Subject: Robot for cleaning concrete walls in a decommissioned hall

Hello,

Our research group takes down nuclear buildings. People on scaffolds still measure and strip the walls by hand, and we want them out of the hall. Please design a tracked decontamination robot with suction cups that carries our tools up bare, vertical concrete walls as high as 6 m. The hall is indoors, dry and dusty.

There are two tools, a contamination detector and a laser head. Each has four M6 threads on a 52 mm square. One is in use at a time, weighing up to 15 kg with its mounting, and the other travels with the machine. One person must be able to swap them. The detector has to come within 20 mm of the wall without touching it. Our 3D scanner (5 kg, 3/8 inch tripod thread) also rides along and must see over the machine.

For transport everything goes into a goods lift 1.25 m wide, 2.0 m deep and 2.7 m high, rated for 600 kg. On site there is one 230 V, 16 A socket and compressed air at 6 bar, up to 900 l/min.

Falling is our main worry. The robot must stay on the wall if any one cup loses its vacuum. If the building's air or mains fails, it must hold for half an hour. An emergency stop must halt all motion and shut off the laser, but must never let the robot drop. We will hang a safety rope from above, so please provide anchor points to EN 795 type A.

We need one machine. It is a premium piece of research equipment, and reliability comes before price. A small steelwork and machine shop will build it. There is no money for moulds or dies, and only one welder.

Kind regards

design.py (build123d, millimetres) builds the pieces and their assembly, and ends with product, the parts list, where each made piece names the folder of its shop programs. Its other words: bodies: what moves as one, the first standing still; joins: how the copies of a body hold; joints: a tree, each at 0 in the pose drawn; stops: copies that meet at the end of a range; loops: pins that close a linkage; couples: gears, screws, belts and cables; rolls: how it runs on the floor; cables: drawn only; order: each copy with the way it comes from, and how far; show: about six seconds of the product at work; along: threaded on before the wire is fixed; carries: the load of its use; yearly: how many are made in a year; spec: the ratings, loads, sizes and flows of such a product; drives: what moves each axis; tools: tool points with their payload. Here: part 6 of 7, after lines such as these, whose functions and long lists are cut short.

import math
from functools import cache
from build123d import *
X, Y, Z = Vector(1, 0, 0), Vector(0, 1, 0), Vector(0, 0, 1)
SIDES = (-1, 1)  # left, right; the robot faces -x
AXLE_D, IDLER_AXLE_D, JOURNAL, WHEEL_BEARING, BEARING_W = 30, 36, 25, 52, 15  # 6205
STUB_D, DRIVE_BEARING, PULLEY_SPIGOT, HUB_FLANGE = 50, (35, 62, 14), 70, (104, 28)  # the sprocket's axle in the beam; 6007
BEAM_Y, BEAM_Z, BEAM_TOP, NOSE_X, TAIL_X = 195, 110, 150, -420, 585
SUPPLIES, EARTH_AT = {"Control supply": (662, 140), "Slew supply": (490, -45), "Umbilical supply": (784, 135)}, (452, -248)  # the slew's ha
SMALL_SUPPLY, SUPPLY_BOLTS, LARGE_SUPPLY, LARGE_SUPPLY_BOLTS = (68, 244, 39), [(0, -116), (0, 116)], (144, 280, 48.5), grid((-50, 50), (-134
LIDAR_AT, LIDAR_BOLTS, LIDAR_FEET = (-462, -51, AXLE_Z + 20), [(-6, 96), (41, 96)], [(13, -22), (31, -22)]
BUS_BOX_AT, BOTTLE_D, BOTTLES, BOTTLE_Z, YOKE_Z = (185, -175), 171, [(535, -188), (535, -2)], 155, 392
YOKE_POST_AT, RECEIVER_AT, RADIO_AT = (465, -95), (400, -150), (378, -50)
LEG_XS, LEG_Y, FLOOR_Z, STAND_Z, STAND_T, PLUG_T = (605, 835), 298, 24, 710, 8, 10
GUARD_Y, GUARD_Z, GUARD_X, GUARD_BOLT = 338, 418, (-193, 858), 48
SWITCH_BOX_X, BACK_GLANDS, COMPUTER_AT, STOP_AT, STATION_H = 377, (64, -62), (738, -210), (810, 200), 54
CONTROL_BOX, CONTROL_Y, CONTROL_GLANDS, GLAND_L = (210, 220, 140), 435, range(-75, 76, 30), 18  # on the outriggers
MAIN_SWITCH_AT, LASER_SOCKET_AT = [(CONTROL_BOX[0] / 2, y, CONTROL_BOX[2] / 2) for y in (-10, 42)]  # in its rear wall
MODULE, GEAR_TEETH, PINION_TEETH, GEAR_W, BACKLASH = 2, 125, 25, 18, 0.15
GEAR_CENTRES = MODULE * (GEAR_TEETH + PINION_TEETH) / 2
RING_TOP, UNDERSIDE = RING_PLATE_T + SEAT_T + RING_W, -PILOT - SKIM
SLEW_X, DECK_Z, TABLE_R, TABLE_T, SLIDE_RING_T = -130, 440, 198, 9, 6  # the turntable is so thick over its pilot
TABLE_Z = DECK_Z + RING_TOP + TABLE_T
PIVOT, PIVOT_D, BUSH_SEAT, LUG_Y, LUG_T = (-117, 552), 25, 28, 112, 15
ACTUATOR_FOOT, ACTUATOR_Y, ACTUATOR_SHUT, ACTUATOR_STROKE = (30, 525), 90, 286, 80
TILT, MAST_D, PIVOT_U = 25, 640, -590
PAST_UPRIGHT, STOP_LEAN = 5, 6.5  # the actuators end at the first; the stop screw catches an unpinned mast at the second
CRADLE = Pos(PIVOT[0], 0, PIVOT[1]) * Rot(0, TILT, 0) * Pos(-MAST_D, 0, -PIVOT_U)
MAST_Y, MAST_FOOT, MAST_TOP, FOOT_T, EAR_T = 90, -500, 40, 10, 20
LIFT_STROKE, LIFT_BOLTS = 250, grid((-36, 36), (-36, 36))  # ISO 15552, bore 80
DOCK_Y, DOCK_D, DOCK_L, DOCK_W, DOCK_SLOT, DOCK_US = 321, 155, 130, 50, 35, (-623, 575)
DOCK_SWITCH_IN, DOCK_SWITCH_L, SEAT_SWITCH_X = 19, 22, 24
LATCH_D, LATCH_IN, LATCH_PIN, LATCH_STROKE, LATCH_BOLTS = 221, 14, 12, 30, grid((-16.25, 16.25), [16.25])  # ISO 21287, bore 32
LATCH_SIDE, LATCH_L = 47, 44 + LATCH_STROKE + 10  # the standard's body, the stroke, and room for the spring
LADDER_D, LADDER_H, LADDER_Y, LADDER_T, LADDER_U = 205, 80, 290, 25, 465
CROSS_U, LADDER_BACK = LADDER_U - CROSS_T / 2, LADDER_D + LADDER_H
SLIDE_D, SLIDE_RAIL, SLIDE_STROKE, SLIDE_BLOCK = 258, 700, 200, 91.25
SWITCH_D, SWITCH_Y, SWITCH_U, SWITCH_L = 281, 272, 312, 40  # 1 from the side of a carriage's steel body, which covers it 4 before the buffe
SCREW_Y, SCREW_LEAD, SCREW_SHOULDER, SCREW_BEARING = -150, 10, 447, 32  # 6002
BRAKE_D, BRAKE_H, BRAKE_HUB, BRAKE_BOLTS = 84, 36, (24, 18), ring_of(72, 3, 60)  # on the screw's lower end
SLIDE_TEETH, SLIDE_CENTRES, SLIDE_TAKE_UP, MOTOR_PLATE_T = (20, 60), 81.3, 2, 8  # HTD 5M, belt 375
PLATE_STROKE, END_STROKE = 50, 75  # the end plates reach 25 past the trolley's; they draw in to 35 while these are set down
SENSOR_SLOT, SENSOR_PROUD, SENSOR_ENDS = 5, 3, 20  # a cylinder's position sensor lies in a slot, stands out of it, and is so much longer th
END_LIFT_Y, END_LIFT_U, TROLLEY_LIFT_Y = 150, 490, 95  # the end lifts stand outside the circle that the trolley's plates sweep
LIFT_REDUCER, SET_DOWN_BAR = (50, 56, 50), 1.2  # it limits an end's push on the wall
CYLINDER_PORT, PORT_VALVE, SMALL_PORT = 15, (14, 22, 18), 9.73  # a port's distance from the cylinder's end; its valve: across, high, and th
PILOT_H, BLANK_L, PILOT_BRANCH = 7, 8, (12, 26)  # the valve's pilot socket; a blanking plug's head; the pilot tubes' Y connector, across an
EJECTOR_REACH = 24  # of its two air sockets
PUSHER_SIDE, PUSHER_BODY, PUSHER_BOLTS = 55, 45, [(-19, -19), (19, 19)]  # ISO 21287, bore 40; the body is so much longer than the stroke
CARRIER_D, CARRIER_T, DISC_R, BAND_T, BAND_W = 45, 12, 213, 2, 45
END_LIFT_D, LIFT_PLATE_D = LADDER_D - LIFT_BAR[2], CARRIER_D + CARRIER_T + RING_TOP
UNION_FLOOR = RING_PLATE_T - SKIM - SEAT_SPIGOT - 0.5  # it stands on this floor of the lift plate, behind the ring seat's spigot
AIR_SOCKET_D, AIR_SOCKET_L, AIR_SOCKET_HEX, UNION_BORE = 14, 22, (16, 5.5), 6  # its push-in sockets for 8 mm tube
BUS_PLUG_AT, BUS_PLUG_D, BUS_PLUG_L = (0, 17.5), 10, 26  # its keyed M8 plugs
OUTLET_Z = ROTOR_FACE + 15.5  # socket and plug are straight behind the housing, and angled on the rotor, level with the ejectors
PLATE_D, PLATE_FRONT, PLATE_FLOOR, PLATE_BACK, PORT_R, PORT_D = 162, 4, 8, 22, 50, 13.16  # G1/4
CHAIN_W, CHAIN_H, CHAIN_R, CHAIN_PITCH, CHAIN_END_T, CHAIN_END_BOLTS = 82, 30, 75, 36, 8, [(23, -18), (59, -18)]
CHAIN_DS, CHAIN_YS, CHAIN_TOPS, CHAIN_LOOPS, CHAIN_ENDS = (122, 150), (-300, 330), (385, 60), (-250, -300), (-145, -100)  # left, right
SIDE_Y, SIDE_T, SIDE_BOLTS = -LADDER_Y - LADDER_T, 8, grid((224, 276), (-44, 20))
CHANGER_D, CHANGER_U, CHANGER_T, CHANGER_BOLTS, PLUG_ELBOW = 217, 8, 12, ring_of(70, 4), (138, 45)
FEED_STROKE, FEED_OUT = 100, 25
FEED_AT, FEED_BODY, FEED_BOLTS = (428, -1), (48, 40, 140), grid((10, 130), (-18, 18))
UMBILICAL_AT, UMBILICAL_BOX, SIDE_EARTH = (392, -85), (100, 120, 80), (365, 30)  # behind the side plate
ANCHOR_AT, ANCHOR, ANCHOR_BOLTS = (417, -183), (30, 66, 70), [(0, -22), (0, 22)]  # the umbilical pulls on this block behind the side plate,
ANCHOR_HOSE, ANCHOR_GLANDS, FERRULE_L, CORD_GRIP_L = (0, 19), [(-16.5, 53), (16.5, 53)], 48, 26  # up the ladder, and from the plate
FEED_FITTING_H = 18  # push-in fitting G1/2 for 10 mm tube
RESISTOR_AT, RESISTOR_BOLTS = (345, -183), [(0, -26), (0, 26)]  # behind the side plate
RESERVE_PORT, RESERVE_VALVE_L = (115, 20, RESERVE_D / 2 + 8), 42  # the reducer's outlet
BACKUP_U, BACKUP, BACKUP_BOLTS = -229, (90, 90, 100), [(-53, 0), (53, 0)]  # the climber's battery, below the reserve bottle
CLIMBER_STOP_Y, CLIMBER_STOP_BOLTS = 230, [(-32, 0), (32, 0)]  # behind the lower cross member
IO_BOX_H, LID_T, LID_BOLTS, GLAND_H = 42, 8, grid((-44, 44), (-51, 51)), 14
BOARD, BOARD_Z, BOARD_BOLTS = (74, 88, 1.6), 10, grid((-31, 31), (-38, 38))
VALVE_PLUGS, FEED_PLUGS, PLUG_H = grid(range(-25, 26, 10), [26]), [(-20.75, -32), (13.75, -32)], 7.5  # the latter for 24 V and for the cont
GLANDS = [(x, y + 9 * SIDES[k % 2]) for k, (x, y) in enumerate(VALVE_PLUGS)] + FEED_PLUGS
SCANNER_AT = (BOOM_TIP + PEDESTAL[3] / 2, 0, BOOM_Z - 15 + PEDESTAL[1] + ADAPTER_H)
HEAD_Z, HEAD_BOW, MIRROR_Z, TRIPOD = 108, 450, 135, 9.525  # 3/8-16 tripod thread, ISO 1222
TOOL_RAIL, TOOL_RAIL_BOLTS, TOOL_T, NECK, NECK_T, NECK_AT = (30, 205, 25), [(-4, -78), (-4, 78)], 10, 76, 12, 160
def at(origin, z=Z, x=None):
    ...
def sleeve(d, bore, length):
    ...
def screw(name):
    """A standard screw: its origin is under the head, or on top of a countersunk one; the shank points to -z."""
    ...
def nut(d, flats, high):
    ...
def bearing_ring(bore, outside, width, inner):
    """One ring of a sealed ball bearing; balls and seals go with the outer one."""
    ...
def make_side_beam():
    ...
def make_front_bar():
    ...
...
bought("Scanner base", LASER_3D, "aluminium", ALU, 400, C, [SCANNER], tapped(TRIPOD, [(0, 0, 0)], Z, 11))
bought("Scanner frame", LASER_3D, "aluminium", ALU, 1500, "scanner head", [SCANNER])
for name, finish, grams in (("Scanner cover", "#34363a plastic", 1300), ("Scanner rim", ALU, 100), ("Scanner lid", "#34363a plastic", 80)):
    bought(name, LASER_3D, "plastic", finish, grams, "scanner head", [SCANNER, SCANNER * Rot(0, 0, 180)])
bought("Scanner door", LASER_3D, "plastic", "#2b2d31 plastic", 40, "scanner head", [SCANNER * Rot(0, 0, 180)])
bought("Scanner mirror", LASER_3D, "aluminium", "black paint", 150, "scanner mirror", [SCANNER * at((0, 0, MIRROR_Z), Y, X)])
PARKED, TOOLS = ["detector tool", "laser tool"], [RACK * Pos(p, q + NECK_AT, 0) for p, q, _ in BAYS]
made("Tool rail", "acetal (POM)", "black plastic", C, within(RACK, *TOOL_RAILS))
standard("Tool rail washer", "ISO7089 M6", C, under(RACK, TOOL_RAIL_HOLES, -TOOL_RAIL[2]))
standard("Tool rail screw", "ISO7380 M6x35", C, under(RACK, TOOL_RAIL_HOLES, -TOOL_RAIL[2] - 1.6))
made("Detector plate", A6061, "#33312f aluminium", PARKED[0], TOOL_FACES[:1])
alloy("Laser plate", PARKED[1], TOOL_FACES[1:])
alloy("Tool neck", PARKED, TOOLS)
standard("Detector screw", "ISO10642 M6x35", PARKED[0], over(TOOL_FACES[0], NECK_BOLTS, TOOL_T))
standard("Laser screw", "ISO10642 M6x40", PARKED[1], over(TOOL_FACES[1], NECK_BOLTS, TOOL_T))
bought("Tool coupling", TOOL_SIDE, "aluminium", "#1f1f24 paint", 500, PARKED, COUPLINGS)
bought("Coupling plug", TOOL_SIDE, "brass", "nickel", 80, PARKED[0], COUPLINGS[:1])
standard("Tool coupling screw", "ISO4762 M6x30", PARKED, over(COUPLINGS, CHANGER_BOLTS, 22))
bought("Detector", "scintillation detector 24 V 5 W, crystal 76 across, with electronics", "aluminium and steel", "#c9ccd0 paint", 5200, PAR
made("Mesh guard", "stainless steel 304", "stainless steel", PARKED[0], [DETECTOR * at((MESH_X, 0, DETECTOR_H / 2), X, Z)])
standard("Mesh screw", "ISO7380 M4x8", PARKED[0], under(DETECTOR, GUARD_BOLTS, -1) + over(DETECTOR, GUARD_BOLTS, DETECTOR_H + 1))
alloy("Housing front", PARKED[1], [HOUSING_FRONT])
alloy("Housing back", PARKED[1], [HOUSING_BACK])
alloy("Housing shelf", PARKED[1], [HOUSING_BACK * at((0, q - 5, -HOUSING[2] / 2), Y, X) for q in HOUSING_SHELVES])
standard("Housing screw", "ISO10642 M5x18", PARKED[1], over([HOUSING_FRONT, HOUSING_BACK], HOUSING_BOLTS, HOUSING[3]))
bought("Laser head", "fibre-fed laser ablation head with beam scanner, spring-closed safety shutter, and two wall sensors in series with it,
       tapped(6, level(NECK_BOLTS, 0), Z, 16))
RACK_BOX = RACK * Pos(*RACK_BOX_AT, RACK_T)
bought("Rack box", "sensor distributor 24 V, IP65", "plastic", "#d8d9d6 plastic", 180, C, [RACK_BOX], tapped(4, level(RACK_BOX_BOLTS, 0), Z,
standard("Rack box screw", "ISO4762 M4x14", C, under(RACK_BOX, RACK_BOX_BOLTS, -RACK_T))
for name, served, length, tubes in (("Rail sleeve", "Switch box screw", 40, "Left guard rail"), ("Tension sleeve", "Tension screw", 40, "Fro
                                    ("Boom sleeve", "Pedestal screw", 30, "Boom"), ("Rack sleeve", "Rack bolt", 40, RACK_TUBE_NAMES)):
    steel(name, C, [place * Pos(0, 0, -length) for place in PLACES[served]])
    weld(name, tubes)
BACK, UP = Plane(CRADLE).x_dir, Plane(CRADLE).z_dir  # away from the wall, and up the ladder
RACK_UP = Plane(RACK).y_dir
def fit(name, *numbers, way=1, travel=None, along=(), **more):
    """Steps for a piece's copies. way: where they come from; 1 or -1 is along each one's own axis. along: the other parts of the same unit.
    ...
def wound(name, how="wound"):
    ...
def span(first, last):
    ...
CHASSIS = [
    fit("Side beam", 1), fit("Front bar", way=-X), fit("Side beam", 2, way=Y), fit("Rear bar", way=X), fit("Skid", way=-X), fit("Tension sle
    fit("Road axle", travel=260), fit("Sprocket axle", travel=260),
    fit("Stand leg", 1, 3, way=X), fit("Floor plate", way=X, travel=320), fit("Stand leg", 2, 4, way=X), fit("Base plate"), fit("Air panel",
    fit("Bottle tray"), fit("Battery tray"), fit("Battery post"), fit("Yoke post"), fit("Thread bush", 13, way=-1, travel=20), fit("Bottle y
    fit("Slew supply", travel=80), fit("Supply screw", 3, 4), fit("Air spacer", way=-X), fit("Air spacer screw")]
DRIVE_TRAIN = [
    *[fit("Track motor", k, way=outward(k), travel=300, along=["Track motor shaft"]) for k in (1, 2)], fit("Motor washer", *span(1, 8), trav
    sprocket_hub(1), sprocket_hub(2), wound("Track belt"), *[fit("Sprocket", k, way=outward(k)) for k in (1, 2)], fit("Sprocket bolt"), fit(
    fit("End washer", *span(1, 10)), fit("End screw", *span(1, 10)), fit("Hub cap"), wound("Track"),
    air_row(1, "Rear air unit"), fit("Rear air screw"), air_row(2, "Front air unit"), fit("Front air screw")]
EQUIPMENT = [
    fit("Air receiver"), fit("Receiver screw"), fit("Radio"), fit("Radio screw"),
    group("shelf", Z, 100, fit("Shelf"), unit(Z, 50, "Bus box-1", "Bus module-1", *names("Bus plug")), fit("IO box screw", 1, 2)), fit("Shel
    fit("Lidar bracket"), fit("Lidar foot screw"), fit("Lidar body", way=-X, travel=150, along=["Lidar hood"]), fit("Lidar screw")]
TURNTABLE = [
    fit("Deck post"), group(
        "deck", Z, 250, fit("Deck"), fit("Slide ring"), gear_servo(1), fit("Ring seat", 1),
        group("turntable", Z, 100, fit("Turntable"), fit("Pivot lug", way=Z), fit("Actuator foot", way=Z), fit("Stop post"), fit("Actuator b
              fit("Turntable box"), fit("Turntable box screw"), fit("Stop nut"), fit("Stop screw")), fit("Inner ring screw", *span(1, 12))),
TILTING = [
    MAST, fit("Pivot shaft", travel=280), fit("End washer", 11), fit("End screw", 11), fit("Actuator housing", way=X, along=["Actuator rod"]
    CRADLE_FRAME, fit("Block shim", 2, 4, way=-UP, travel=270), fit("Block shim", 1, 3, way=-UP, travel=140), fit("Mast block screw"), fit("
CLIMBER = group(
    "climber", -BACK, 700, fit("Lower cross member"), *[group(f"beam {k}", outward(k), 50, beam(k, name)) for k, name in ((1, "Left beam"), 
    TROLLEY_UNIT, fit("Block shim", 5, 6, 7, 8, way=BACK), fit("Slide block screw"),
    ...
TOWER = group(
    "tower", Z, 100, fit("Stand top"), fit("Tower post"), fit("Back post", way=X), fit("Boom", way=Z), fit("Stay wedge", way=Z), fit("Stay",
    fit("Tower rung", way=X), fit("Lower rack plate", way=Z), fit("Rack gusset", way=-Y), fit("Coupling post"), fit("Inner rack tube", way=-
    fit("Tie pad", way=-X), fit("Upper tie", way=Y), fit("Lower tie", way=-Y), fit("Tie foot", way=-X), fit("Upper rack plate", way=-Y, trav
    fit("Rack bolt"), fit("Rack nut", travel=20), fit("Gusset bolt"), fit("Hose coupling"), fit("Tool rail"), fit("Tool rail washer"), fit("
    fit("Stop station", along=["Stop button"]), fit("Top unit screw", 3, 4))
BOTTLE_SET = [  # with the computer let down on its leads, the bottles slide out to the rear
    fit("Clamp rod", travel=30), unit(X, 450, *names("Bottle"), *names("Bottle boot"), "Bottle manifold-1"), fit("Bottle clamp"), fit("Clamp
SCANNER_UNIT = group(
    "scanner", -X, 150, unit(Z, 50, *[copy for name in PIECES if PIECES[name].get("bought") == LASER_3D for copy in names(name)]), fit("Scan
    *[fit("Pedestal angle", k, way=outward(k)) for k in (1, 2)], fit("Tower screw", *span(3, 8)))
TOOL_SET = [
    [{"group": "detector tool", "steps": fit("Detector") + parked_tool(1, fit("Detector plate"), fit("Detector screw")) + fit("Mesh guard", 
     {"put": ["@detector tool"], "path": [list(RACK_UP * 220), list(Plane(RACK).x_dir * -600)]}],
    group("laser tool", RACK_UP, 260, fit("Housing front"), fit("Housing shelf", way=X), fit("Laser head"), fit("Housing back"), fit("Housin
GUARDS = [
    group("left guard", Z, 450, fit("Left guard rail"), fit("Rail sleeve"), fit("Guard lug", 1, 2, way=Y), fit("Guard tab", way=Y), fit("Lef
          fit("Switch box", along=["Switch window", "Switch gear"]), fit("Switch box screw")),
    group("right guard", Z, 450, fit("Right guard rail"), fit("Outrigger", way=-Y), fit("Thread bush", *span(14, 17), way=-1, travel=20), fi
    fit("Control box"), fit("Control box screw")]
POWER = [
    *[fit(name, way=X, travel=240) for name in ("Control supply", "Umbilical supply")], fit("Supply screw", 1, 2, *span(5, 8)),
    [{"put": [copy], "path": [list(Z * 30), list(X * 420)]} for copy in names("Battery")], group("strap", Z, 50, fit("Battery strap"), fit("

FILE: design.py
ORDER = sum([*CHASSIS, *DRIVE_TRAIN, *TURNTABLE, *GUARDS, *EQUIPMENT, *TILTING, CLIMBER, TOWER, *[fit("End screw", k) for k in span(22, 25)], *BOTTLE_SET, SCANNER_UNIT, fit("Pedestal screw"), fit("Clamp nut", *span(2, 5), travel=20),
             *TOOL_SET, *POWER, wound("Cable tie", "tied"), wound("Strut tie", "tied")], [])

# ---- Axes and drives

JOINTS, COUPLES, DRIVES = [], [], []


def joint(kind, name, on, moves, where, axis, span=None, **more):
    point = where.position if isinstance(where, Location) else where
    JOINTS.append({"name": name, "type": kind, "on": on, "moves": moves, "at": list(point), "axis": list(axis), **({"range": span} if span else {}), **more})


def couple(follows, drive, follower, driver, **more):
    COUPLES.append({"follows": follows, "drive": drive, "between": [follower, driver], **more})


def drive(name, fixed, moving, rated, peak, speed, brake=True):
    DRIVES.append({"joint": name, "by": [fixed, moving], "rated": rated, "peak": peak, "speed": speed, "brake": brake})


for k, side in enumerate(("left", "right")):
    n, track = k + 1, f"{side} track"
    joint("hinge", track, C, f"{side} sprocket", HUBS[k], -Y)
    joint("hinge", f"{side} motor", C, f"{side} motor", OUTPUTS[k], -Y)
    couple(f"{side} motor", track, f"Motor pulley-{n}", f"Hub pulley-{n}", belt=f"Track belt-{n}")
    drive(track, f"Track motor-{n}", f"Track motor shaft-{n}", 210, 225, 164)  # 150 N m and 41 rpm through 24:36; the inverter limits the peak to what the belt bears
    for i, rim in ((2 * k, f"Wheel bowl-{4 * k + 1}"), (2 * k + 1, f"Wheel bowl-{4 * k + 3}"), (4 + k, f"Idler disc-{n}")):
        joint("hinge", FREE_WHEELS[i], C, FREE_WHEELS[i], WHEELS[i], -Y)
        couple(FREE_WHEELS[i], track, rim, f"Sprocket-{n}", belt=f"Track-{n}")
    joint("hinge", f"{side} actuator", T, f"{side} actuator", FEET[k], Y)
    joint("slide", f"{side} actuator rod", f"{side} actuator", f"{side} actuator rod", HEADS[k], PUSH, [-ACTUATOR_OUT, ACTUATOR_STROKE - ACTUATOR_OUT])

joint("hinge", "slew", C, T, DECK, Z, [-90, 90], after={"lift": LIFT_STROKE, "tilt": -TILT})  # the controller frees it once the lift's transmitter and the actuators report the cradle up and upright
joint("hinge", "tilt", T, M, (PIVOT[0], 0, PIVOT[1]), Y, [-TILT - PAST_UPRIGHT, 0])  # between the actuators' end switches; clear of the boom at every lift
joint("slide", "lift", M, K, CYLINDER, UP, [0, LIFT_STROKE])
for k, latch in enumerate(LATCHES):
    joint("slide", latch, K, latch, LATCH_AT[k], -Plane(LATCH_AT[k]).z_dir, [0, LATCH_STROKE])
    drive(latch, f"Latch cylinder-{k + 1}", f"Latch pin-{k + 1}", 340, 380, 100, False)
joint("slide", "dock", K, F, CRADLE, -BACK, [0, 350], after={"tilt": -TILT, **{latch: LATCH_STROKE for latch in LATCHES}}, comes_out=True,
      holds_by=["Latch pin-1", "Lower tab-1"])  # all four pins hold it; on the wall the climber is free of the carrier
joint("slide", "slide", F, R, TROLLEY, UP, [-SLIDE_STROKE, SLIDE_STROKE])
joint("hinge", "ball screw", F, "ball screw", SCREW_AXIS, UP)
for eye, place in zip(each("rope eye"), ROPE_EYES):
    joint("hinge", eye, F, eye, place, UP, slack=True)
joint("hinge", "slide motor", F, "slide motor", SLIDE_MOTOR, UP)
couple("ball screw", "slide", "Ball screw-1", "Ball nut-1", ratio=-360 / SCREW_LEAD, unit=True)
couple("slide motor", "ball screw", "Servo pulley-1", "Screw pulley-1", belt="Slide belt-1")
for k, cluster in enumerate(CLUSTERS[:2]):
    joint("slide", cluster, F, cluster, CYLINDERS[2 * k], -BACK, [0, END_STROKE])
    drive(cluster, f"Plate cylinder-{2 * k + 1}", f"Plate yoke-{2 * k + 1}", 1270, 1500, 30)  # two cylinders side by side, of which one is named
joint("slide", CLUSTERS[2], R, CLUSTERS[2], PUSHERS[0], -BACK, [0, PLATE_STROKE])
drive(CLUSTERS[2], "Trolley cylinder-1", "Trolley rod-1", 1270, 1500, 30)  # likewise two
joint("hinge", "turn", CLUSTERS[2], TURNING[1], DISC, -BACK, [-180, 180])
for k, name in enumerate(("slew", "turn")):
    joint("hinge", PINIONS[k], FIXED[k], PINIONS[k], SERVOS[k], Plane(SERVOS[k]).z_dir)
    couple(PINIONS[k], name, f"Pinion-{k + 1}", f"Ring gear-{k + 1}", ratio=-GEAR_TEETH / PINION_TEETH)
    drive(name, f"Gear servo-{k + 1}", f"Gear servo shaft-{k + 1}", 300, 450, 20)  # 65 N m through 25:125
joint("slide", "tool feed", F, "tool carrier", FEED, -BACK, [-FEED_OUT, FEED_STROKE - FEED_OUT])
for tool, place in zip(PARKED, TOOLS):  # lifted out of its bay, then taken away to the left
    joint("slide", tool, C, tool, place, RACK_UP, [0, 220], loose=True)
joint("hinge", "scanner pan", C, "scanner head", SCANNER, Z)
joint("hinge", "scanner mirror", "scanner head", "scanner mirror", SCANNER * Pos(0, 0, MIRROR_Z), Y)
drive("tilt", "Actuator housing-1", "Actuator rod-1", 1600, 1620, 2)  # two actuators on a lever of 0.135 m or more, of which one is named
drive("lift", "Lift cylinder-1", "Lift rod-1", 2700, 3016, 50)
drive("slide", "Slide servo-1", "Slide servo shaft-1", 2000, 4000, 50)  # 1.27 N m through 20:60 and a lead of 10; the drive limits the peak
drive("tool feed", "Feed cylinder-1", "Feed rod-1", 245, 295, 30)
drive("scanner pan", "Scanner base-1", "Scanner frame-1", 0.5, 1, 30, False)
drive("scanner mirror", "Scanner frame-1", "Scanner mirror-1", 0.05, 0.1, 34920, False)

# ---- Cables and hoses

CABLES = []
GREY, LILAC, BLUE, TEAL, YELLOW, ORANGE, DARK, RED, GREEN = (f"{c} plastic" for c in ("#9d9e9c", "#b9b0bf", "#2f8fdc", "#2c7c88", "#e8b81e", "#e0602a", "black", "#b02a22", "#7fa82a"))


def cable(d, finish, *legs):
    """Each leg: a body, the frame that its points are given in, and the points."""
    points = [(body, (frame * Pos(*p)).position) for body, frame, *run in legs for p in run]
    way = lambda k: (points[min(k + 1, len(points) - 1)][1] - points[max(k - 1, 0)][1]).normalized()
    CABLES.append({"d": d, "finish": finish, "through": [[body, list(p), list(way(k))] for k, (body, p) in enumerate(points)]})


def on_chassis(d, finish, *points):
    cable(d, finish, (C, WORLD, *points))


def on_ladder(d, finish, *points):
    cable(d, finish, (F, CRADLE, *points))


def blanking_plug(d, body, socket):  # in a free push-in socket for tube d; drawn with the tubes
    cable(d + 2, DARK, (body, socket, (0, 0, 0), (0, 0, BLANK_L)))


def through_chain(k, d):
    """The legs inside cable chain k, at the depth d."""
    y, top, loop = CHAIN_YS[k], CHAIN_TOPS[k], CHAIN_LOOPS[k]
    bow = [(d, y + CHAIN_R * (1 - math.cos(t)), loop - CHAIN_R * math.sin(t)) for t in map(math.radians, range(0, 181, 30))]
    return (F, CRADLE, (d, y + 30, top + 15), (d, y + 3, top - 45), (d, y, top - 90), (d, y, loop + 40), *bow), (R, CRADLE, (d, y + 2 * CHAIN_R, CHAIN_ENDS[k] + 10))


def to_end(e, n):
    """From the back of the side plate along the ladder, to its lower (-1) or upper (1) end; n is the place in the bundle.
    The lower bundle passes behind and under the cross member, as the left chain's loop rolls down to that member's upper face."""
    g = 9 * n
    up = [(458 + g, -322, -55), (462 + g, -292, 25), (350 + g, -272, 270), (308, -255 + g, 385), (268, -226 + 0.7 * g, 408), (200, -222 + 0.7 * g, 420)]
    down = [(452 + g, -335, -75), (470 + g, -280, -95), (445 + g, -218 + g, -110), (345, -222 + g, -150), (308, -255 + g, -250)]
    below = [(d, -255 + g, -LADDER_U - u) for d, u in ((308, -80), (312, -5), (300, 24), (270, 36), (215, 36))]
    return up if e > 0 else down + below


# Switch box: mains in, inverters, supplies, earth and the 24 V rail. Control box: batteries, switch box, stop button, and the 48 V for the umbilical
BOX_FRONT, BOX_REAR, GLAND_Y, GLAND_ZS = SWITCH_BOX_X - 103, SWITCH_BOX_X + 103, 50 - GUARD_Y, (GUARD_Z - 90, GUARD_Z - 60, GUARD_Z - 30)
BOX_BACK = [(SWITCH_BOX_X - x, 97 - GUARD_Y, GUARD_Z - 50) for x in BACK_GLANDS]
CONTROL_WAYS = [[(CONTROL * Pos(x, -CONTROL_BOX[1] / 2 - GLAND_L - out, CONTROL_BOX[2] / 2)).position for out in (30, 0)] for x in CONTROL_GLANDS]
(CONTROL_X, _), (SLEW_SUPPLY_X, _), (LARGE_X, _) = SUPPLIES.values()
SMALL_TOP, LARGE_TOP = FLOOR_Z + SMALL_SUPPLY[2], FLOOR_Z + LARGE_SUPPLY[2]
on_chassis(9, LILAC, (BOX_REAR, GLAND_Y, GLAND_ZS[0]), (530, -296, 330), (570, -272, 345), (660, -255, 350), (760, -262, 260), (870, -262, 170), (930, -380, 50), (1000, -470, 12), (1100, -560, 7))
on_chassis(8, YELLOW, (BOX_FRONT, GLAND_Y, GLAND_ZS[0]), (240, -290, 315), (175, -295, 295), (135, -290, 335), (145, -280, 400), (155, -258, 427), (155, -233, 429))
on_chassis(8, YELLOW, (BOX_FRONT, GLAND_Y, GLAND_ZS[1]), (240, -300, 335), (150, -305, 285), (50, -290, 335), (-5, -240, 385), (40, -130, 395), (80, -45, 398), (150, -32, 400), (178, -5, 412), (162, 32, 429), (155, 57, 429))
on_chassis(6, GREY, (BOX_FRONT, GLAND_Y, GLAND_ZS[2]), (255, -290, 400), (250, -290, 470), (285, -270, 530), (290, -225, 550), (260, -205, 550))
on_chassis(8, DARK, BOX_BACK[0], (312, -215, 368), (320, -90, 352), (400, 25, 290), (420, 45, 130), (500, 65, 50), (595, 70, 42), (CONTROL_X - 34, 70, 45))
on_chassis(8, DARK, (CONTROL_X, 55, SMALL_TOP), (CONTROL_X + 8, 55, 98), (712, 55, 125), (LARGE_X - 32, 55, 103), (LARGE_X - 24, 55, LARGE_TOP))
on_chassis(8, DARK, (CONTROL_X - 34, 45, 42), (575, 43, 44), (SLEW_SUPPLY_X + 25, 40, 68), (SLEW_SUPPLY_X + 10, 40, BEAM_TOP - SMALL_SUPPLY[2]))
on_chassis(6, DARK, (SLEW_SUPPLY_X - 34, 0, 130), (428, 0, 138), (408, 0, 185), (400, 0, 280), (318, -8, 400), (305, -60, 545), (250, -100, 578), (240, -125, 574))
on_chassis(6, RED, (CONTROL_X, 120, SMALL_TOP), (678, 110, 120), (680, 100, 290), (640, 120, 345), (575, 136, 343))
on_chassis(6, DARK, (CONTROL_X, 215, SMALL_TOP), (678, 222, 120), (680, 232, 300), (635, 232, 372), (540, 222, 380), (497, 209, 355), (490, 206, 319))
on_chassis(6, RED, (486, 166, 319), (490, 165, 345), (520, 154, 352), (553, 152, 343))
on_chassis(6, RED, (553, 120, 343), (532, 122, 352), (535, 150, 400), (625, 235, 490), *CONTROL_WAYS[0])
on_chassis(6, DARK, (486, 204, 319), (492, 204, 355), (570, 208, 420), (660, 235, 485), *CONTROL_WAYS[1])
on_chassis(6, DARK, (642, 166, 319), (644, 168, 345), (646, 185, 358), (644, 202, 345), (642, 204, 319))
on_chassis(4, GREEN, BOX_BACK[1], (436, -224, 358), (424, -226, 260), (416, -246, 175), EARTH_ENDS[0])
on_chassis(10, GREY, (BOX_REAR, GLAND_Y, GLAND_ZS[1]), (530, -292, 360), (585, -272, 372), (650, -235, 420), (695, -100, 470), (705, 200, 500), *CONTROL_WAYS[2])
on_chassis(6, GREY, (STOP_AT[0], STOP_AT[1] - 34, 737), (830, 125, 737), (862, 60, 750), (830, 15, 748), (808, -5, 725), (808, -6, 695), (806, 0, 650), (780, 60, 570), (740, 220, 515), *CONTROL_WAYS[3])
on_chassis(6, DARK, (LARGE_X, 220, LARGE_TOP), (LARGE_X, 221, 130), (775, 228, 420), (766, 245, 490), *CONTROL_WAYS[4])
cable(6, GREY, (C, CONTROL * Pos(*LASER_SOCKET_AT), (GLAND_L, 0, 0), (GLAND_L + 40, 0, -8)), (C, WORLD, (930, 465, 400), (985, 400, 130), (1050, 290, 12), (1130, 180, 3)))  # to the interlock of the laser's source
on_chassis(6, DARK, (BOX_REAR, GLAND_Y, GLAND_ZS[2]), (520, -298, 395), (560, -290, 460), (575, -262, 600), (600, -252, 636), (COMPUTER_AT[0] - 106.5, -252, 636))

# Fieldbus box: inverters, slew servo, lidar, air valves, turntable, computer
PLUG_XS = [BUS_BOX_AT[0] + x for x in (-58, -36, -14, 8)]
on_chassis(6, GREY, (PLUG_XS[0], -205, 617), (PLUG_XS[0] - 8, -205, 650), (70, -225, 640), (50, -270, 570), (90, -290, 480), (170, -275, 440), (190, -255, 430), (190, -233, 429))
on_chassis(6, GREY, (PLUG_XS[1], -205, 617), (PLUG_XS[1], -195, 655), (190, -120, 650), (280, -20, 540), (300, 20, 470), (260, 30, 432), (200, 30, 429), (190, 57, 429))
on_chassis(6, TEAL, (PLUG_XS[2], -205, 617), (PLUG_XS[2] + 5, -205, 660), (260, -215, 650), (330, -225, 560), (440, -262, 540), (570, -250, 620), (605, -224, 636), (COMPUTER_AT[0] - 106.5, -224, 636))
on_chassis(6, TEAL, (RADIO_AT[0], RADIO_AT[1] - 14, 640), (RADIO_AT[0], -90, 655), (420, -130, 690), (520, -160, 692), (595, -190, 672), (COMPUTER_AT[0] - 106.5, -196, 668))
for finish, z, y in ((ORANGE, 290, -26), (TEAL, 265, -40)):
    on_chassis(7, finish, (SLEW_X + GEAR_CENTRES + 44, 0, z), (85, -5, z), (110, y, z + 15), (250, y - 8, 370), (300, y - 20, 480), (290, -90, 530 + z / 20), (250, -98, 280 + z), (BUS_BOX_AT[0] + 40, -125, 280 + z))
on_chassis(5, DARK, (110, -150, 520), (70, -215, 525), (70, -280, 500), (85, -305, 440), (60, 24 - GUARD_Y, GUARD_Z), (20, 24 - GUARD_Y, GUARD_Z), (-120, 24 - GUARD_Y, GUARD_Z), (-160, 24 - GUARD_Y, GUARD_Z), (-172, -302, 399), (-196, -285, 391),
           *[(tie * Pos(0, 0, z)).position for tie in STRUT_TIES for z in (15, 0, -15)], (-402, -176, 258), (-398, -90, 190), (-390, -30, 185), (LIDAR_AT[0] + 52, -20, 185))
on_chassis(5, GREY, (110, -160, 540), (45, -215, 538), (-14, -268, 474), (-35, -258, 402), (-200, -215, 405), (-250, -100, 430), (-246, -10, 415), (-246, 16, 408))
on_chassis(5, GREY, (-246, 46, 408), (-255, 62, 412), (-300, 62, 400), (-345, 62, 345), (-351, 46, 330))
cable(8, GREY, (C, WORLD, (BUS_BOX_AT[0] + 60, -125, 525), (270, -100, 525), (296, -75, 490), (280, -35, 400), (200, -25, 375), (80, -50, 385), (-20, -52, 392), (-105, -25, 392), (SLEW_X, -11, 425)),
      (T, WORLD, (SLEW_X, -11, 485), (-108, -22, 510), (-70, -45, 502), (-28, -85, 502), (-15, -112, 508), (-14, -132, 515)))  # up the slew axis, where it only twists
on_chassis(5, DARK, (COMPUTER_AT[0], -141, 650), (760, -90, 655), (822, -6, 680), (822, -6, 730), (800, 20, 800), (720, 20, 800), *[(RACK_BOX * Pos(0, y, 22)).position for y in (-90, -55)])

# Scanner: supply and network, along the boom and down the tower
for finish, y in ((DARK, -6), (TEAL, 6)):
    on_chassis(7, finish, (SCANNER_AT[0] + 37, y, SCANNER_AT[2] + 8), (115, y, 2200), (165, y, 2110), (240, y, 2050), (420, y, 2090), (560, y, 2100), (760, y, 2065), (818, y, 2020), (815, 2 * y, 1700),
               (812 + y, y + 2, 900), (812 + y, y + 2, 700), (800 + y, -50, 660), (780 + 2 * y, -141, 650))

# Air: the wall supply to the rear service unit; its branch port and the bottles to the receiver, which feeds the climber; the front unit to the cradle
ELBOW_ENDS = [(p * Pos(65, 0, 21)).position for p in AIR_ELBOWS]
RECEIVER_WAYS = [[(RECEIVER * p * Pos(0, 0, out)).position for out in (30, 0)] for p in RECEIVER_FITTINGS]
on_chassis(14, GREY, ELBOW_ENDS[0], ELBOW_ENDS[0] - Z * 30, (-235, 235, 200), (-100, 290, 290), (480, 300, 290), (590, 332, 280), (680, 310, 260), (860, 100, 200), (1000, -150, 60), (1050, -380, 10), (1130, -500, 8))
on_chassis(10, BLUE, ELBOW_ENDS[1], ELBOW_ENDS[1] - Z * 30, (-275, -135, 185), (-320, -140, 160), (-351, -145, 170), ELBOW_ENDS[3])
on_chassis(8, DARK, (BOTTLES[0][0] - 17, -101, BOTTLE_Z + 457), *RECEIVER_WAYS[1])
on_chassis(12, BLUE, ELBOW_ENDS[4], (-120, -92, 393), (-40, -85, 380), (40, -66, 355), (120, -58, 345), (240, -50, 360), (295, -55, 405), *RECEIVER_WAYS[0])
cable(12, LILAC, (C, WORLD, ELBOW_ENDS[2], ELBOW_ENDS[2] + (0, 5, -25), (-320, 120, 165), (-300, 165, 250), (-305, 170, 370), (-250, 165, 420), (-200, 110, 415), (-170, 35, 392), (SLEW_X, 11, 425)),
      (T, WORLD, (SLEW_X, 11, 480), (-105, 18, 512), (-40, 20, 506), (40, 10, 512), (75, 0, 560)),
      (K, CRADLE, (800, 0, -350), (797, -30, -180), (840, -110, -150), (872, -165, -250), (848, -172, -355), (785, -170, -370)))  # the loop pays out as the cradle rises

# Turntable box: actuators, inclinometer and the cradle's valves; these to the lift cylinder and its sensor
cable(6, DARK, (T, WORLD, (18, -163, ACTUATOR_FOOT[1]), (ACTUATOR_FOOT[0], -163, ACTUATOR_FOOT[1])),  # it leaves the box at the actuator's pivot axis, so its bow keeps its shape as the mast tilts
      ("left actuator", PLACES["Actuator housing"][0], (-20, 73, 10), (-36, 65, 25), (-44, 52, 36), (-46, 38, 40), (-46, 26, 40)))
cable(6, DARK, (T, WORLD, (18, -139, 580), (40, -148, 590)), ("right actuator", PLACES["Actuator housing"][1], (-92, 190, 120), (-100, 60, 110), (-52, 48, 52), (-46, 26, 40)))
cable(5, GREY, (T, WORLD, (0, -145, TABLE_Z + 95), (20, -150, 610)), (M, CRADLE, (805, -125, -420), (850, -85, -300), (770, -40, -120), (700, 0, -25), (690, 0, -4)))
cable(6, GREY, (T, WORLD, (-25, -160, TABLE_Z + 95), (-15, -185, 620)), (K, CRADLE, (800, -235, -440), (800, -245, -290), (860, -225, -250), (870, -200, -340), (805, -178, -425), (762, -165, -435), (750, -165, -396)))
for u, loop in ((MAST_FOOT + 22, [(800, -140, -240), (825, -50, -230), (810, -30, -340)]), (MAST_FOOT + 106 + LIFT_STROKE, [(800, -40, -270)])):
    cable(8, BLUE, (K, CRADLE, (770, -165, -344), (775, -160, -300), *loop), (M, CRADLE, (760, -15, u + (40 if u < -300 else -40)), (MAST_D + 75, 0, u), (MAST_D + 47, 0, u)))
cable(4, DARK, (K, CRADLE, (758, -165, -344), (763, -160, -295), (790, -30, -255)), (M, CRADLE, (755, 8, -200), (MAST_D + 70, 16, -185), (MAST_D + 48, 16, -185)))

# Latches and their switches, along the cradle's arms. Each black lead ends in a splitter for the latch, dock and seat switches of its corner
for k in range(4):
    s, e, side = SIDES[k % 2], SIDES[k // 2], k % 2
    u = DOCK_US[k // 2] + e * LATCH_IN
    splitter, sensed = (305, s * 280, u + e * 8), DOCK_US[k // 2] + e * DOCK_SWITCH_IN
    ties = CRADLE_TIES[len(TIES) * side:][slice(5, 9) if e > 0 else slice(0, 5)]
    for d, finish, gap in ((6, BLUE, -2), (4, DARK, 3.5)):
        start = [(738 + 3 * gap, -202, -360), (738 + 3 * gap, -230, -355)] if s < 0 else [(785, -166 + gap, -355), (820, -160 + gap, -345), (850, -100, -320 + 2 * gap), (800, 160, -320 + 2 * gap)]
        tied = [(K, tie, *[(23.6, s * gap * (1 if n < 2 else -1), z) for z in (-20, 20)]) for n, tie in enumerate(ties)]
        before, after = ([(700, s * 205, -250 + 3 * gap), (LEG_D + 28, s * (LEG_SIDE + gap), -50)], [(ELBOW_D + 10, s * 292, 566 + gap)]) if e > 0 else ([(690, s * 185, -445 + gap)], [(330, s * (298 + gap), -648)])
        corner = [(LEG_D + 24, s * 198, 522 + gap), (LEG_D - 22, s * 214, 545 + gap)] if e > 0 else [(LEG_D + 22, s * 305, -622 + gap), (LEG_D - 20, s * (315 - gap), -645)]
        tied.insert(2, (K, CRADLE, *corner))
        end = [(LATCH_D + 60, s * 280, u - e * 10), (LATCH_D + LATCH_SIDE / 2, s * 284, u - e * 12)] if d > 4 else [splitter]
        cable(d, finish, (K, CRADLE, *start, *before), *tied, (K, CRADLE, *after, *end))
    cable(3, DARK, (K, CRADLE, splitter, (270, s * 256, u), (LATCH_D + LATCH_SIDE / 2, s * 250, u)))
    cable(3, DARK, (K, CRADLE, splitter, (284, s * 280, sensed), (275, s * 294, sensed), (274, s * 313, sensed), (DOCK_D + SLOT_END + DOCK_SWITCH_L, s * DOCK_Y, sensed)))
    if e < 0:
        cable(3, DARK, (K, CRADLE, splitter, (275, s * 282, u - 25), (230, s * 295, u - 70), (187, s * (DOCK_Y - 4), u - 84), (DOCK_D + SEAT_SWITCH_X, s * DOCK_Y, DOCK_US[0] - DOCK_SLOT - SWITCH_L)))

# The climber's umbilical: air from the receiver, 48 V and the stop loop from the control box, network from the computer.
BOX_FOOT, BOX_TOP, BOX_D = UMBILICAL_AT[1] - UMBILICAL_BOX[1] / 2, UMBILICAL_AT[1] + UMBILICAL_BOX[1] / 2, UMBILICAL_AT[0] + UMBILICAL_BOX[0] / 2
RETURNS = {LILAC: [(820, -925, 8), (915, -885, 8), (945, -730, 8), (935, -560, 14), (905, -330, 150), (850, -150, 330), (720, -100, 500), (620, -95, 550), (520, -92, 555), *RECEIVER_WAYS[2]],
           GREY: [(440, -1070, 5), (530, -1120, 5), (800, -1060, 5), (1000, -940, 5), (1035, -700, 5), (1005, -300, 50), (930, 50, 200), (835, 205, 430), (800, 243, 495), *CONTROL_WAYS[5]],
           TEAL: [(710, -920, 4), (820, -975, 4), (950, -915, 4), (985, -730, 4), (965, -550, 12), (935, -400, 160), (905, -250, 500), (878, -206, 630), (COMPUTER_AT[0] + 105, -200, 650)]}
on_anchor = lambda place, *outs: (F, place, *[(0, 0, out) for out in outs])
cable(10, BLUE, on_anchor(HOSE_ENDS[0], FEED_FITTING_H), (F, CRADLE, (363, -292, -176), (354, -287, -161), (352, -286, BOX_FOOT)))
cable(16, LILAC, on_anchor(HOSE_ENDS[1], FERRULE_L), (F, CRADLE, (520, -303, -184), (570, -345, -197)),
      (C, WORLD, (35, -410, 885), (240, -450, 680), (460, -490, 470), (620, -540, 270), (700, -610, 120), (730, -720, 20), (750, -850, 9), *RETURNS[LILAC]))
for d, finish, grip, inner, run in ((10, GREY, CORD_GRIPS[1], [(364, -262, BOX_FOOT), (365, -262, -163), (376, -262, -189)], [(-58, -287, 945), (-5, -378, 840), (140, -420, 680), (460, -490, 410), (550, -540, 260), (580, -620, 120), (570, -790, 25), (450, -980, 7)]),
                                    (7, TEAL, CORD_GRIPS[0], [(378, -256, BOX_FOOT), (385, -259, -160)], [(-15, -275, 955), (45, -335, 850), (180, -400, 660), (440, -440, 490), (530, -480, 290), (530, -560, 130), (520, -690, 40), (630, -810, 5)])):
    cable(d, finish, (F, CRADLE, *inner), on_anchor(grip, -ANCHOR[0], 0, CORD_GRIP_L, CORD_GRIP_L + 20), (C, WORLD, *run, *RETURNS[finish]))

# Side plate: the box to valves, converter, controller, tool shutter and earth; the converter to the drive, and through the battery back to the box; the controller to valves, drive, feed sensor and tool
on_ladder(10, BLUE, (BOX_D, -286, -110), (464, -295, -108), (473, -317, -105), (464, -339, -102), (442, -348, -101), (410, -347, -100), (375, -345, -100))
on_ladder(7, DARK, (BOX_D, -300, -132), (460, -308, -138), (460, -338, -155), (429, -345, -165))
on_ladder(6, TEAL, (425, -302, BOX_TOP), (435, -300, 30), (456, -320, 85), (440, -345, 112), (410, -345, 112))
cable(4, GREEN, (F, CRADLE, (SIDE_EARTH[0], -298, BOX_TOP), (SIDE_EARTH[0], -308, -5)), (F, WORLD, EARTH_ENDS[1]))
BOX_SIDE, BACKUP_SIDE = SIDE_Y + UMBILICAL_BOX[2], LADDER_Y + LADDER_T / 2 - BACKUP[1] / 2
on_ladder(6, GREY, (378, -345, -213), (380, -340, -245), (385, -290, -272), (385, -100, -268), (360, 180, -245), (350, BACKUP_SIDE, -243))
on_ladder(6, GREY, (350, BACKUP_SIDE, -215), (358, 200, -212), (385, 0, -160), (395, -180, -125), (395, BOX_SIDE, -122))
on_ladder(6, GREY, (BOX_D, -285, -40), (470, -293, -32), (488, -335, 20), (462, -356, 88), (410, -355, 100))
cable(4, DARK, (F, CRADLE, (412, -285, BOX_TOP), (418, -288, 10), (455, -305, 42), (462, -350, 50), (420, -390, 48), (345, -400, 40)), ("tool carrier", CRADLE, (280, -392, 62), (CHANGER_D + 24, -382, 72)))
on_ladder(7, ORANGE, (350, -375, -150), (345, -400, -135), (315, -405, -135), (302, -377, -150))
on_ladder(5, DARK, (410, -365, 85), (445, -378, 60), (448, -380, -40), (405, -362, -66), (375, -348, -68))
on_ladder(5, DARK, (360, -345, -115), (350, -345, -128), (315, -345, -120), (305, -345, -129))
on_ladder(3, DARK, (410, -335, 82), (436, -338, 78), (452, -352, 45), (446, -360, 12), (FEED_AT[0], -360, FEED_AT[1] + 8))
FEED_PORTS = [(FEED_AT[0] - z, SIDE_Y - SIDE_T - 28, FEED_AT[1] - FEED_BODY[0] / 2) for z in (124, 15)]
on_ladder(8, BLUE, (325, -375, -89), (332, -402, -92), (335, -412, -62), (312, -378, -48), (300, -355, -44), FEED_PORTS[0])
on_ladder(8, BLUE, (350, -375, -89), (355, -400, -95), (392, -408, -88), (410, -380, -78), (408, -356, -52), FEED_PORTS[1])
cable(8, BLUE, (F, CRADLE, (305, -375, -80), (315, -412, -95), (375, -430, -92)), ("tool carrier", CRADLE, (330, -440, -78), (275, -405, -58), (CHANGER_D + 28, -385, -55)))
PLUG_END = (CHANGER_D + PLUG_ELBOW[1], -379, CHANGER_U + PLUG_ELBOW[0])
cable(10, "#d8d2c4 plastic", ("tool carrier", CRADLE, PLUG_END, (285, -379, 153), (300, -378, 167)), (F, CRADLE, (319, -376, 208), (356, -372, 228), (394, -367, 209), (404, -366, 161), (400, -366, 131)))  # its loop pays out with the tool feed
cable(6, DARK, (PARKED[0], TOOLS[0], (0, 75, -TOOL_T), (0, 80, 10), (0, 92, 35), (0, 90, 58), (0, 74, 64)))
cable(6, DARK, (PARKED[1], TOOLS[1], (0, 75, -TOOL_T), (0, 78, 10), (3, 86, 38), (7, 74, 62), (7, 42, 64)))

# The umbilical box's safety relay to the servo drive, the valves' coils and the climber's stop button; the reserve's hose, valve and pressure switch; the drive to its resistor and the screw's brake
on_ladder(5, GREY, (BOX_D - UMBILICAL_BOX[0], -272, -136), (322, -272, -160), (316, -285, -235), (315, -330, -256), (315, -356, -238), (315, -358, -215))
on_ladder(5, GREY, (BOX_D, -298, -55), (460, -304, -57), (460, -329, -68), (420, -330, -70), (375, -330, -70))
on_ladder(5, GREY, (352, -248, BOX_FOOT), (348, -245, -200), (310, -210, -370), (300, -100, -425), (305, 140, -440), (317, CLIMBER_STOP_Y - 25, -CROSS_U))
for d, finish, x, end in ((8, BLUE, 390, RESERVE_VALVE * Pos(0, 0, RESERVE_VALVE_L)), (4, DARK, 410, RESERVE_VALVE * Pos(0, -31, 36)), (4, DARK, 425, RESERVE_VALVE * Pos(24, 0, -3))):
    cable(d, finish, (F, CRADLE, (x, BOX_SIDE, -45), (x, -195, -35), (x - 5, 0, x - 355)), (F, end, (0, 0, 60), (0, 0, 0)))
on_ladder(4, DARK, (RESISTOR_AT[0], -305, RESISTOR_AT[1] - 21), (342, -306, -226), (328, -320, -240), (318, -334, -232), (316, -336, -215))
on_ladder(4, DARK, (270, -335, -215), (275, -335, -245), (296, -318, -290), (302, -260, -400), (300, -225, -470), (272, -215, -484), (SLIDE_D, SCREW_Y - BRAKE_D / 2, -LADDER_U - BRAKE_H / 2))

# Side equipment to the slide servo, the limit switches, and the end lifts: one tube draws both cylinders in, the other pushes them out through the reducer; its bypass valve, and their sensor
for finish, u in ((ORANGE, LADDER_U - 80), (TEAL, LADDER_U - 115)):
    k = finish == TEAL
    on_ladder(7, finish, (280 + 20 * k, -345, -215), (285 + 20 * k, -335, -245), (305 + 20 * k, -300, -230), (305 + 20 * k, -300, -100), (305 + 20 * k, -300, 200), (370 + 20 * k, -240, u - 10), (412, -175, u), (SLIDE_D + SLIDE_CENTRES + 44, SCREW_Y, u))
for e in SIDES:
    on_ladder(4, DARK, (350, -345, 131), (350, -335, 160), (345, -280, 170), (335, 0, e * 150 + 100), (350, 200, e * 290), (345, 264, e * SWITCH_U), (SWITCH_D + SWITCH_L, SWITCH_Y, e * SWITCH_U))
    to_sensor = [(174, -203, 445), (172, -202, 480)] if e > 0 else [(180, -205, -493)]
    on_ladder(3, DARK, (410, -335, 105 + 5 * e), (445, -345, 95), (480, -352, 0), *to_end(e, 4), *to_sensor, (172, -END_LIFT_Y - PUSHER_SIDE / 2 - SENSOR_PROUD, e * END_LIFT_U))
    rear, front = (END_LIFT_D - z for _, _, z in END_PORTS)
    socket, ports, face = PORT_VALVE[2], e * END_LIFT_U - PUSHER_SIDE / 2 - PORT_VALVE[1] / 2, e * END_LIFT_U - LIFT_REDUCER[0] / 2
    source = lambda k: [(375, -335 - 10 * k, -80 + 6 * e), (420, -340 - 10 * k, -80 + 12 * e), *to_end(e, k)]
    on_ladder(6, BLUE, *source(0), (130, -222, ports - e * 28), (front + 3, -200, ports - e * 3), (front, -END_LIFT_Y - socket, ports))
    on_ladder(6, BLUE, (front, socket - END_LIFT_Y, ports), (front, END_LIFT_Y - socket, ports))
    on_ladder(6, BLUE, *source(1), *[(175, -234, -522)] * (e < 0), (150, -190, face - 25), (140, -130, face - 15), (148, -50, face - 29), (152, -10, face - 22), (153, 0, face))
    for s in SIDES:
        on_ladder(6, BLUE, *[(rear, s * y, face - out) for y, out in ((12, 0), (19, 16), (40, 24), (85, 18))], (rear, s * (END_LIFT_Y - socket), ports))
    on_ladder(3, DARK, (375, -349, -95 + 5 * e), (420, -356, -95 + 8 * e), *to_end(e, 5), (145, -175, face - 16 - 7 * e), (125, -110, face - 13), (126, 13 * e - 22, face - 13), (128, 13 * e, e * END_LIFT_U - 14))
    # Pilot tubes: each line opens the other's check valves. The front valves' are taken ahead of the reducer, at the full 6 bar
    top, (across, length) = ports - PORT_VALVE[1] / 2 - PILOT_H, PILOT_BRANCH
    branch, bend = END_LIFT_Y + socket + length, 17
    to_pilot = lambda d, y, side: [(d, y + side * bend * (1 - math.cos(t)), top - bend * math.sin(t)) for t in map(math.radians, range(120, -1, -30))]
    on_ladder(across, DARK, (front, END_LIFT_Y + socket, ports), (front, branch, ports))  # the Y connector, drawn with its tubes
    for s in SIDES:
        blanking_plug(6, F, CRADLE * at((rear, s * (END_LIFT_Y + socket), ports), s * Y))
        on_ladder(4, BLUE, *[(d, s * y, face - out) for d, y, out in ((149, 20, 0), (145, 20, 12), (132, 24, 23), (108, 50, 26), (92, 95, 34))], *to_pilot(front, s * END_LIFT_Y, -s))
        d = front + s * across / 4
        run = [(105, 216, ports - 2), (130, 222, ports - 6), (165, 202, top - 1)] if s > 0 else [(100, 222, ports + 2), (128, 230, ports + 4), (157, 203, ports + 5), (165, 150, ports + 6), (165, 30, ports + 6), (165, -70, ports + 5), (174, -104, top + 4)]
        on_ladder(4, BLUE, (d, branch, ports), (d + 3, branch + 10, ports), *run, *to_pilot(rear, s * END_LIFT_Y, 1))

# Through the cable chains: the valve box's leads and air to the trolley's valves on the left; the turning servo's leads on the right
GLAND_TOP = IO_BOX_H + LID_T + GLAND_H
for k, (plug, (x, v)) in enumerate(zip(VALVE_PLUGS + FEED_PLUGS, GLANDS)):
    arch = (F, IO_BOX, (*plug, BOARD_Z + BOARD[2] + PLUG_H), *[(x, v, z) for z in (IO_BOX_H - 6, IO_BOX_H + LID_T, GLAND_TOP + 4)], (x + 8, v, GLAND_TOP + 25), (x + 50, v - 25, GLAND_TOP + 35))
    if plug in VALVE_PLUGS:
        d = 133 + 8 * k
        cable(7, GREY, arch, (F, CRADLE, (d - 22, -268 + 3 * k, 490)), *through_chain(0, d),
              (R, CRADLE, (d - 5, -160, -100), (d - 8, -185, 0), (d - 15, -200, 110 + 6 * k), (150, -205 + 5 * k, 150 + 4 * k), (200, -212 + 7 * k, 145), (205, -212 + 7 * k, 120)))
    else:
        n = 8 * FEED_PLUGS.index(plug)
        end = [(358, -320, 250), (374, -342, 170), (374, -345, 131)] if n else [(385, -262, 200), (400, -258, 30), (400, -258, BOX_TOP)]  # the controller; the safety relay
        cable(7, GREY, arch, (F, CRADLE, (150, -262 - n, 535), (230, -270 - n, 540), (305 + n, -275, 500), (335 + n, -285, 400), *end))
for k, d in enumerate((183, 192)):
    cable(8, BLUE, (F, CRADLE, (375, -345 + 10 * k, -105), (450, -345, -95 - 10 * k), (490 + 10 * k, -315, -30), (380, -305, 200), (310, -285, 385 + 12 * k), (d + 55, -262, 418 + 6 * k)), *through_chain(0, d),
          (R, CRADLE, (d - 5, -158, -108), (d - 25, -195 - 10 * k, -125 - 15 * k), *[(x - 9 * k, -228, u) for x, u in ((110, -90), (104, -15), (106, 75), (122, 155 + 9 * k))], (165, -215, 185 + 9 * k), (176 + 10 * k, -212, 160), (176 + 10 * k, -212, 116)))
ACROSS = lambda n: [(335 + 9 * n, 205, 100), (325 + 9 * n, 310, 140 + 5 * n), (280 + 5 * n, 368, 135 + 9 * n), (215 + 5 * n, 372, 120 + 9 * n)]  # behind the ladder, to the right chain
BRIDGE = lambda n: [(160 + 6 * n, 462, -45 + 9 * n), (136, 400, -85 + 9 * n), (134, 290, -98 + 9 * n), (140 + 9 * n, 235, -70 + 9 * n)]  # along the bridge
for k, (finish, d) in enumerate(((ORANGE, 163), (TEAL, 175))):
    plug = CARRIER_D + CARRIER_T + RING_TOP + 150 + 25 * k
    cable(7, finish, (F, CRADLE, (275, -360 + 15 * k, -215), (285, -365, -260 - 10 * k), (340 + 10 * k, -300, -280), *ACROSS(k)), *through_chain(1, d),
          (R, CRADLE, *BRIDGE(k), (160 + 12 * k, 190, 140)), (CLUSTERS[2], CRADLE, (plug - 30, 70, 225), (plug, 0, 222), (plug, 0, GEAR_CENTRES + 44)))
for k, d in enumerate((140, 200)):
    for s in SIDES:
        n = 2 * k + (s > 0)
        loop = [(169, -176, 74 + 12 * n), (140 - 7 * n, -165, 120), (135 - 7 * n, -140, 200), (150 - 4 * n, -115, 230 + 3 * n), (174 + 7 * n, -98, 208)]
        cable(6, BLUE, (R, CRADLE, *loop, *[(190 + 7 * n, -60, 215), (190 + 7 * n, 70, 210)] * (s > 0), (d, s * 128, 140), (d, s * 138, 45), (d, s * (TROLLEY_LIFT_Y + 27), 12)))
cable(3, DARK, (F, CRADLE, (390, -340, 131), (390, -334, 160), (385, -280, 170), (378, 0, 120), *ACROSS(4)), *through_chain(1, 211),
      (R, CRADLE, *BRIDGE(4), (172, 165, 25), (170, 105, 52), (170, 70, 42), (170, 73.4, 21.6)))  # to the trolley lift's sensor

# Ejectors: air and bus run from one to the next on each cluster. The trolley's come by the right chain, end behind the rotary union, and start anew on its rotor.
NOZZLES = [p * Pos(PORT_R, 0, -11) for p in PLATES]
AIR_LINE, BUS_LINE = (8, BLUE, 0, EJECTOR_REACH, (0, 0), AIR_SOCKET_L), (4, DARK, -14, 20, BUS_PLUG_AT, BUS_PLUG_L)
for n, (d, finish, x, y, spot, reach) in enumerate((AIR_LINE, BUS_LINE), 2):
    for row in (span(0, 3), span(4, 7), span(8, 13)):
        for a, b in zip(row, row[1:]):
            cable(d, finish, (GRIPS[a], NOZZLES[a], (x, y, 0), (x, 36, 0)), (GRIPS[a], NOZZLES[b], (x, -36, 0), (x, -y, 0)))
    for k, e in enumerate(SIDES):
        loop = [(150, -226 + 7 * n, 420), (110, -262 + 7 * n, 405)] if e > 0 else [(150, -250 + 9 * n, -476), (108, -250 + 9 * n, -446), (100, -280 + 7 * n, -434 + 10 * n)]
        cable(d, finish, (F, CRADLE, (375, -311 - 9 * n, -90 + 18 * e), (420, -332 - 9 * n, -85 + 18 * e), *to_end(e, n), *loop),
              (CLUSTERS[k], NOZZLES[3 + k], (x - 60, e * -70, -60), (x - 25, e * -80, -25), (x, e * -50, 0), (x, e * -y, 0)))
    cable(d, finish, (F, CRADLE, (317 + 12 * n, -375, -70), (330 + 12 * n, -398, -68), (455, -392 + 3 * n, -45), (490, -310, 0), (420, -200, 40 + 9 * n), *ACROSS(n)), *through_chain(1, 163 + 12 * n), (R, CRADLE, *BRIDGE(n), (175, 140, -46 + x)),
          (CLUSTERS[2], CRADLE, (200, 60, -44 + x), (193, 24, -24 + x)), (CLUSTERS[2], UNION_AT * Pos(*spot, -UNION_FLOOR - reach), (4, 5, -46), (0, 0, -18), (0, 0, 0)))  # its bow takes the lift's stroke
    cable(d, finish, (TURNING[1], UNION_AT * Pos(*spot, OUTLET_Z), (reach, 0, 0), (reach + 18, 0, 0)), (TURNING[1], NOZZLES[8], (-125, -45 - x, 0), (-50, -85 - x, 0), (x - 5, -55 - x, 0), (x, -y, 0)))
for k, s in ((0, -1), (7, 1), (13, 1)):  # the last ejector of each cluster, and the side of its free socket
    blanking_plug(8, GRIPS[k], NOZZLES[k] * at(s * Y * EJECTOR_REACH, s * Y))


def copies(name, piece):
    return [place * piece for place in PLACES[name]]


def screws(name):
    return copies(name, screw(PIECES[name]["bought"]))


if __name__ == "__main__":
    assembly = Compound(children=[
        *copies("Side beam", make_side_beam()),  # Side beam
        *copies("Front bar", make_front_bar()),  # Front bar
        *copies("Rear bar", make_rear_bar()),  # Rear bar
        *copies("Skid", make_skid()),  # Skid
        *copies("Stand leg", make_stand_leg()),  # Stand leg
        *copies("Shelf post", make_shelf_post()),  # Shelf post
        *copies("Post plug", make_post_plug()),  # Post plug
        *copies("Floor plate", make_floor_plate()),  # Floor plate
        *copies("Base plate", make_base_plate()),  # Base plate
        *copies("Air panel", make_air_panel()),  # Air panel
        *copies("Bottle tray", make_bottle_tray()),  # Bottle tray
        *copies("Yoke post", make_yoke_post()),  # Yoke post
        *copies("Bottle yoke", make_bottle_yoke()),  # Bottle yoke
        *copies("Road axle", make_road_axle()),  # Road axle
        *copies("Sprocket axle", make_sprocket_axle()),  # Sprocket axle
        *copies("Thread bush", make_thread_bush()),  # Thread bush
        *copies("Track motor", make_track_motor()),  # Track motor
        *copies("Track motor shaft", make_track_motor_shaft()),  # Track motor shaft
        *copies("Motor washer", sleeve(20, 10.5, 2)),  # Motor washer
        *screws("Track motor screw"),  # Track motor screw
        *screws("Draw screw"),  # Draw screw
        *copies("Motor pulley", make_motor_pulley()),  # Motor pulley
        *copies("Track belt", make_track_belt()),  # Track belt
        *copies("Sprocket hub", make_sprocket_hub()),  # Sprocket hub
        *copies("Hub pulley", make_hub_pulley()),  # Hub pulley
        *screws("Hub pulley screw"),  # Hub pulley screw
        *copies("Sprocket", make_sprocket()),  # Sprocket
        *screws("Sprocket bolt"),  # Sprocket bolt
        *copies("Idler axle", make_idler_axle()),  # Idler axle
        *screws("Tension screw"),  # Tension screw
        *copies("Axle collar", make_axle_collar()),  # Axle collar
        *screws("Collar screw"),  # Collar screw
        *copies("Wheel hub", make_wheel_hub()),  # Wheel hub
        *copies("Wheel bowl", make_wheel_bowl()),  # Wheel bowl
        *copies("Idler disc", make_idler_disc()),  # Idler disc
        *copies("Hub cap", make_hub_cap()),  # Hub cap
        *copies("Wheel bearing inner", bearing_ring(JOURNAL, WHEEL_BEARING, BEARING_W, True)),  # Wheel bearing inner
        *copies("Wheel bearing outer", bearing_ring(JOURNAL, WHEEL_BEARING, BEARING_W, False)),  # Wheel bearing outer
        *copies("Drive bearing inner", bearing_ring(*DRIVE_BEARING, True)),  # Drive bearing inner
        *copies("Drive bearing outer", bearing_ring(*DRIVE_BEARING, False)),  # Drive bearing outer
        *copies("Wheel spacer", make_wheel_spacer()),  # Wheel spacer
        *copies("End washer", make_end_washer()),  # End washer
        *screws("End screw"),  # End screw
        *copies("Track", make_track()),  # Track
        *copies("Battery tray", make_battery_tray()),  # Battery tray
        *copies("Battery post", make_battery_post()),  # Battery post
        *copies("Battery", make_battery()),  # Battery
        *copies("Battery strap", make_battery_strap()),  # Battery strap
        *copies("Battery foam", make_battery_foam()),  # Battery foam
        *copies("Battery fuse", make_battery_fuse()),  # Battery fuse
        *screws("Strap screw"),  # Strap screw
        *copies("Rear air unit", make_rear_air_unit()),  # Rear air unit
        *copies("Front air unit", make_front_air_unit()),  # Front air unit
        *copies("Air knob", make_air_knob()),  # Air knob
        *copies("Air solenoid", make_air_solenoid()),  # Air solenoid
        *copies("Air gauge", make_air_gauge()),  # Air gauge
        *copies("Air elbow", make_air_elbow()),  # Air elbow
        *copies("Air spacer", make_air_spacer()),  # Air spacer
        *screws("Rear air screw"),  # Rear air screw
        *screws("Air spacer screw"),  # Air spacer screw
        *screws("Front air screw"),  # Front air screw
        *copies("Bottle", make_bottle()),  # Bottle
        *copies("Bottle boot", make_bottle_boot()),  # Bottle boot
        *copies("Bottle manifold", make_bottle_manifold()),  # Bottle manifold
        *copies("Bottle clamp", make_bottle_clamp()),  # Bottle clamp
        *copies("Clamp rod", make_clamp_rod()),  # Clamp rod
        *copies("Clamp nut", nut(6, 10, 5.2)),  # Clamp nut
        *copies("Air receiver", make_air_receiver()),  # Air receiver
        *screws("Receiver screw"),  # Receiver screw
        *copies("Radio", make_radio()),  # Radio
        *screws("Radio screw"),  # Radio screw
        *copies("Shelf", make_shelf()),  # Shelf
        *screws("Shelf screw"),  # Shelf screw
        *copies("Bus box", make_bus_box()),  # Bus box
        *copies("Bus plug", make_bus_plug()),  # Bus plug
        *copies("Bus module", make_bus_module()),  # Bus module
        *copies("Control supply", supply(SMALL_SUPPLY, SUPPLY_BOLTS)),  # Control supply
        *copies("Slew supply", supply(SMALL_SUPPLY, SUPPLY_BOLTS)),  # Slew supply
        *copies("Umbilical supply", supply(LARGE_SUPPLY, LARGE_SUPPLY_BOLTS)),  # Umbilical supply
        *screws("Supply screw"),  # Supply screw
        *copies("Left guard rail", make_left_guard_rail()),  # Left guard rail
        *copies("Right guard rail", make_right_guard_rail()),  # Right guard rail
        *copies("Outrigger", make_outrigger()),  # Outrigger
        *copies("Guard lug", make_guard_lug()),  # Guard lug
        *copies("Guard tab", make_guard_tab()),  # Guard tab
        *copies("Left guard strut", make_left_guard_strut()),  # Left guard strut

        *copies("Right guard strut", make_right_guard_strut()),  # Right guard strut
        *copies("Guard post", make_guard_post()),  # Guard post
        *copies("Guard foot", make_guard_foot()),  # Guard foot
        *screws("Guard screw"),  # Guard screw
        *copies("Lidar bracket", make_lidar_bracket()),  # Lidar bracket
        *copies("Lidar body", make_lidar_body()),  # Lidar body
        *copies("Lidar hood", make_lidar_hood()),  # Lidar hood
        *screws("Lidar foot screw"),  # Lidar foot screw
        *screws("Lidar screw"),  # Lidar screw
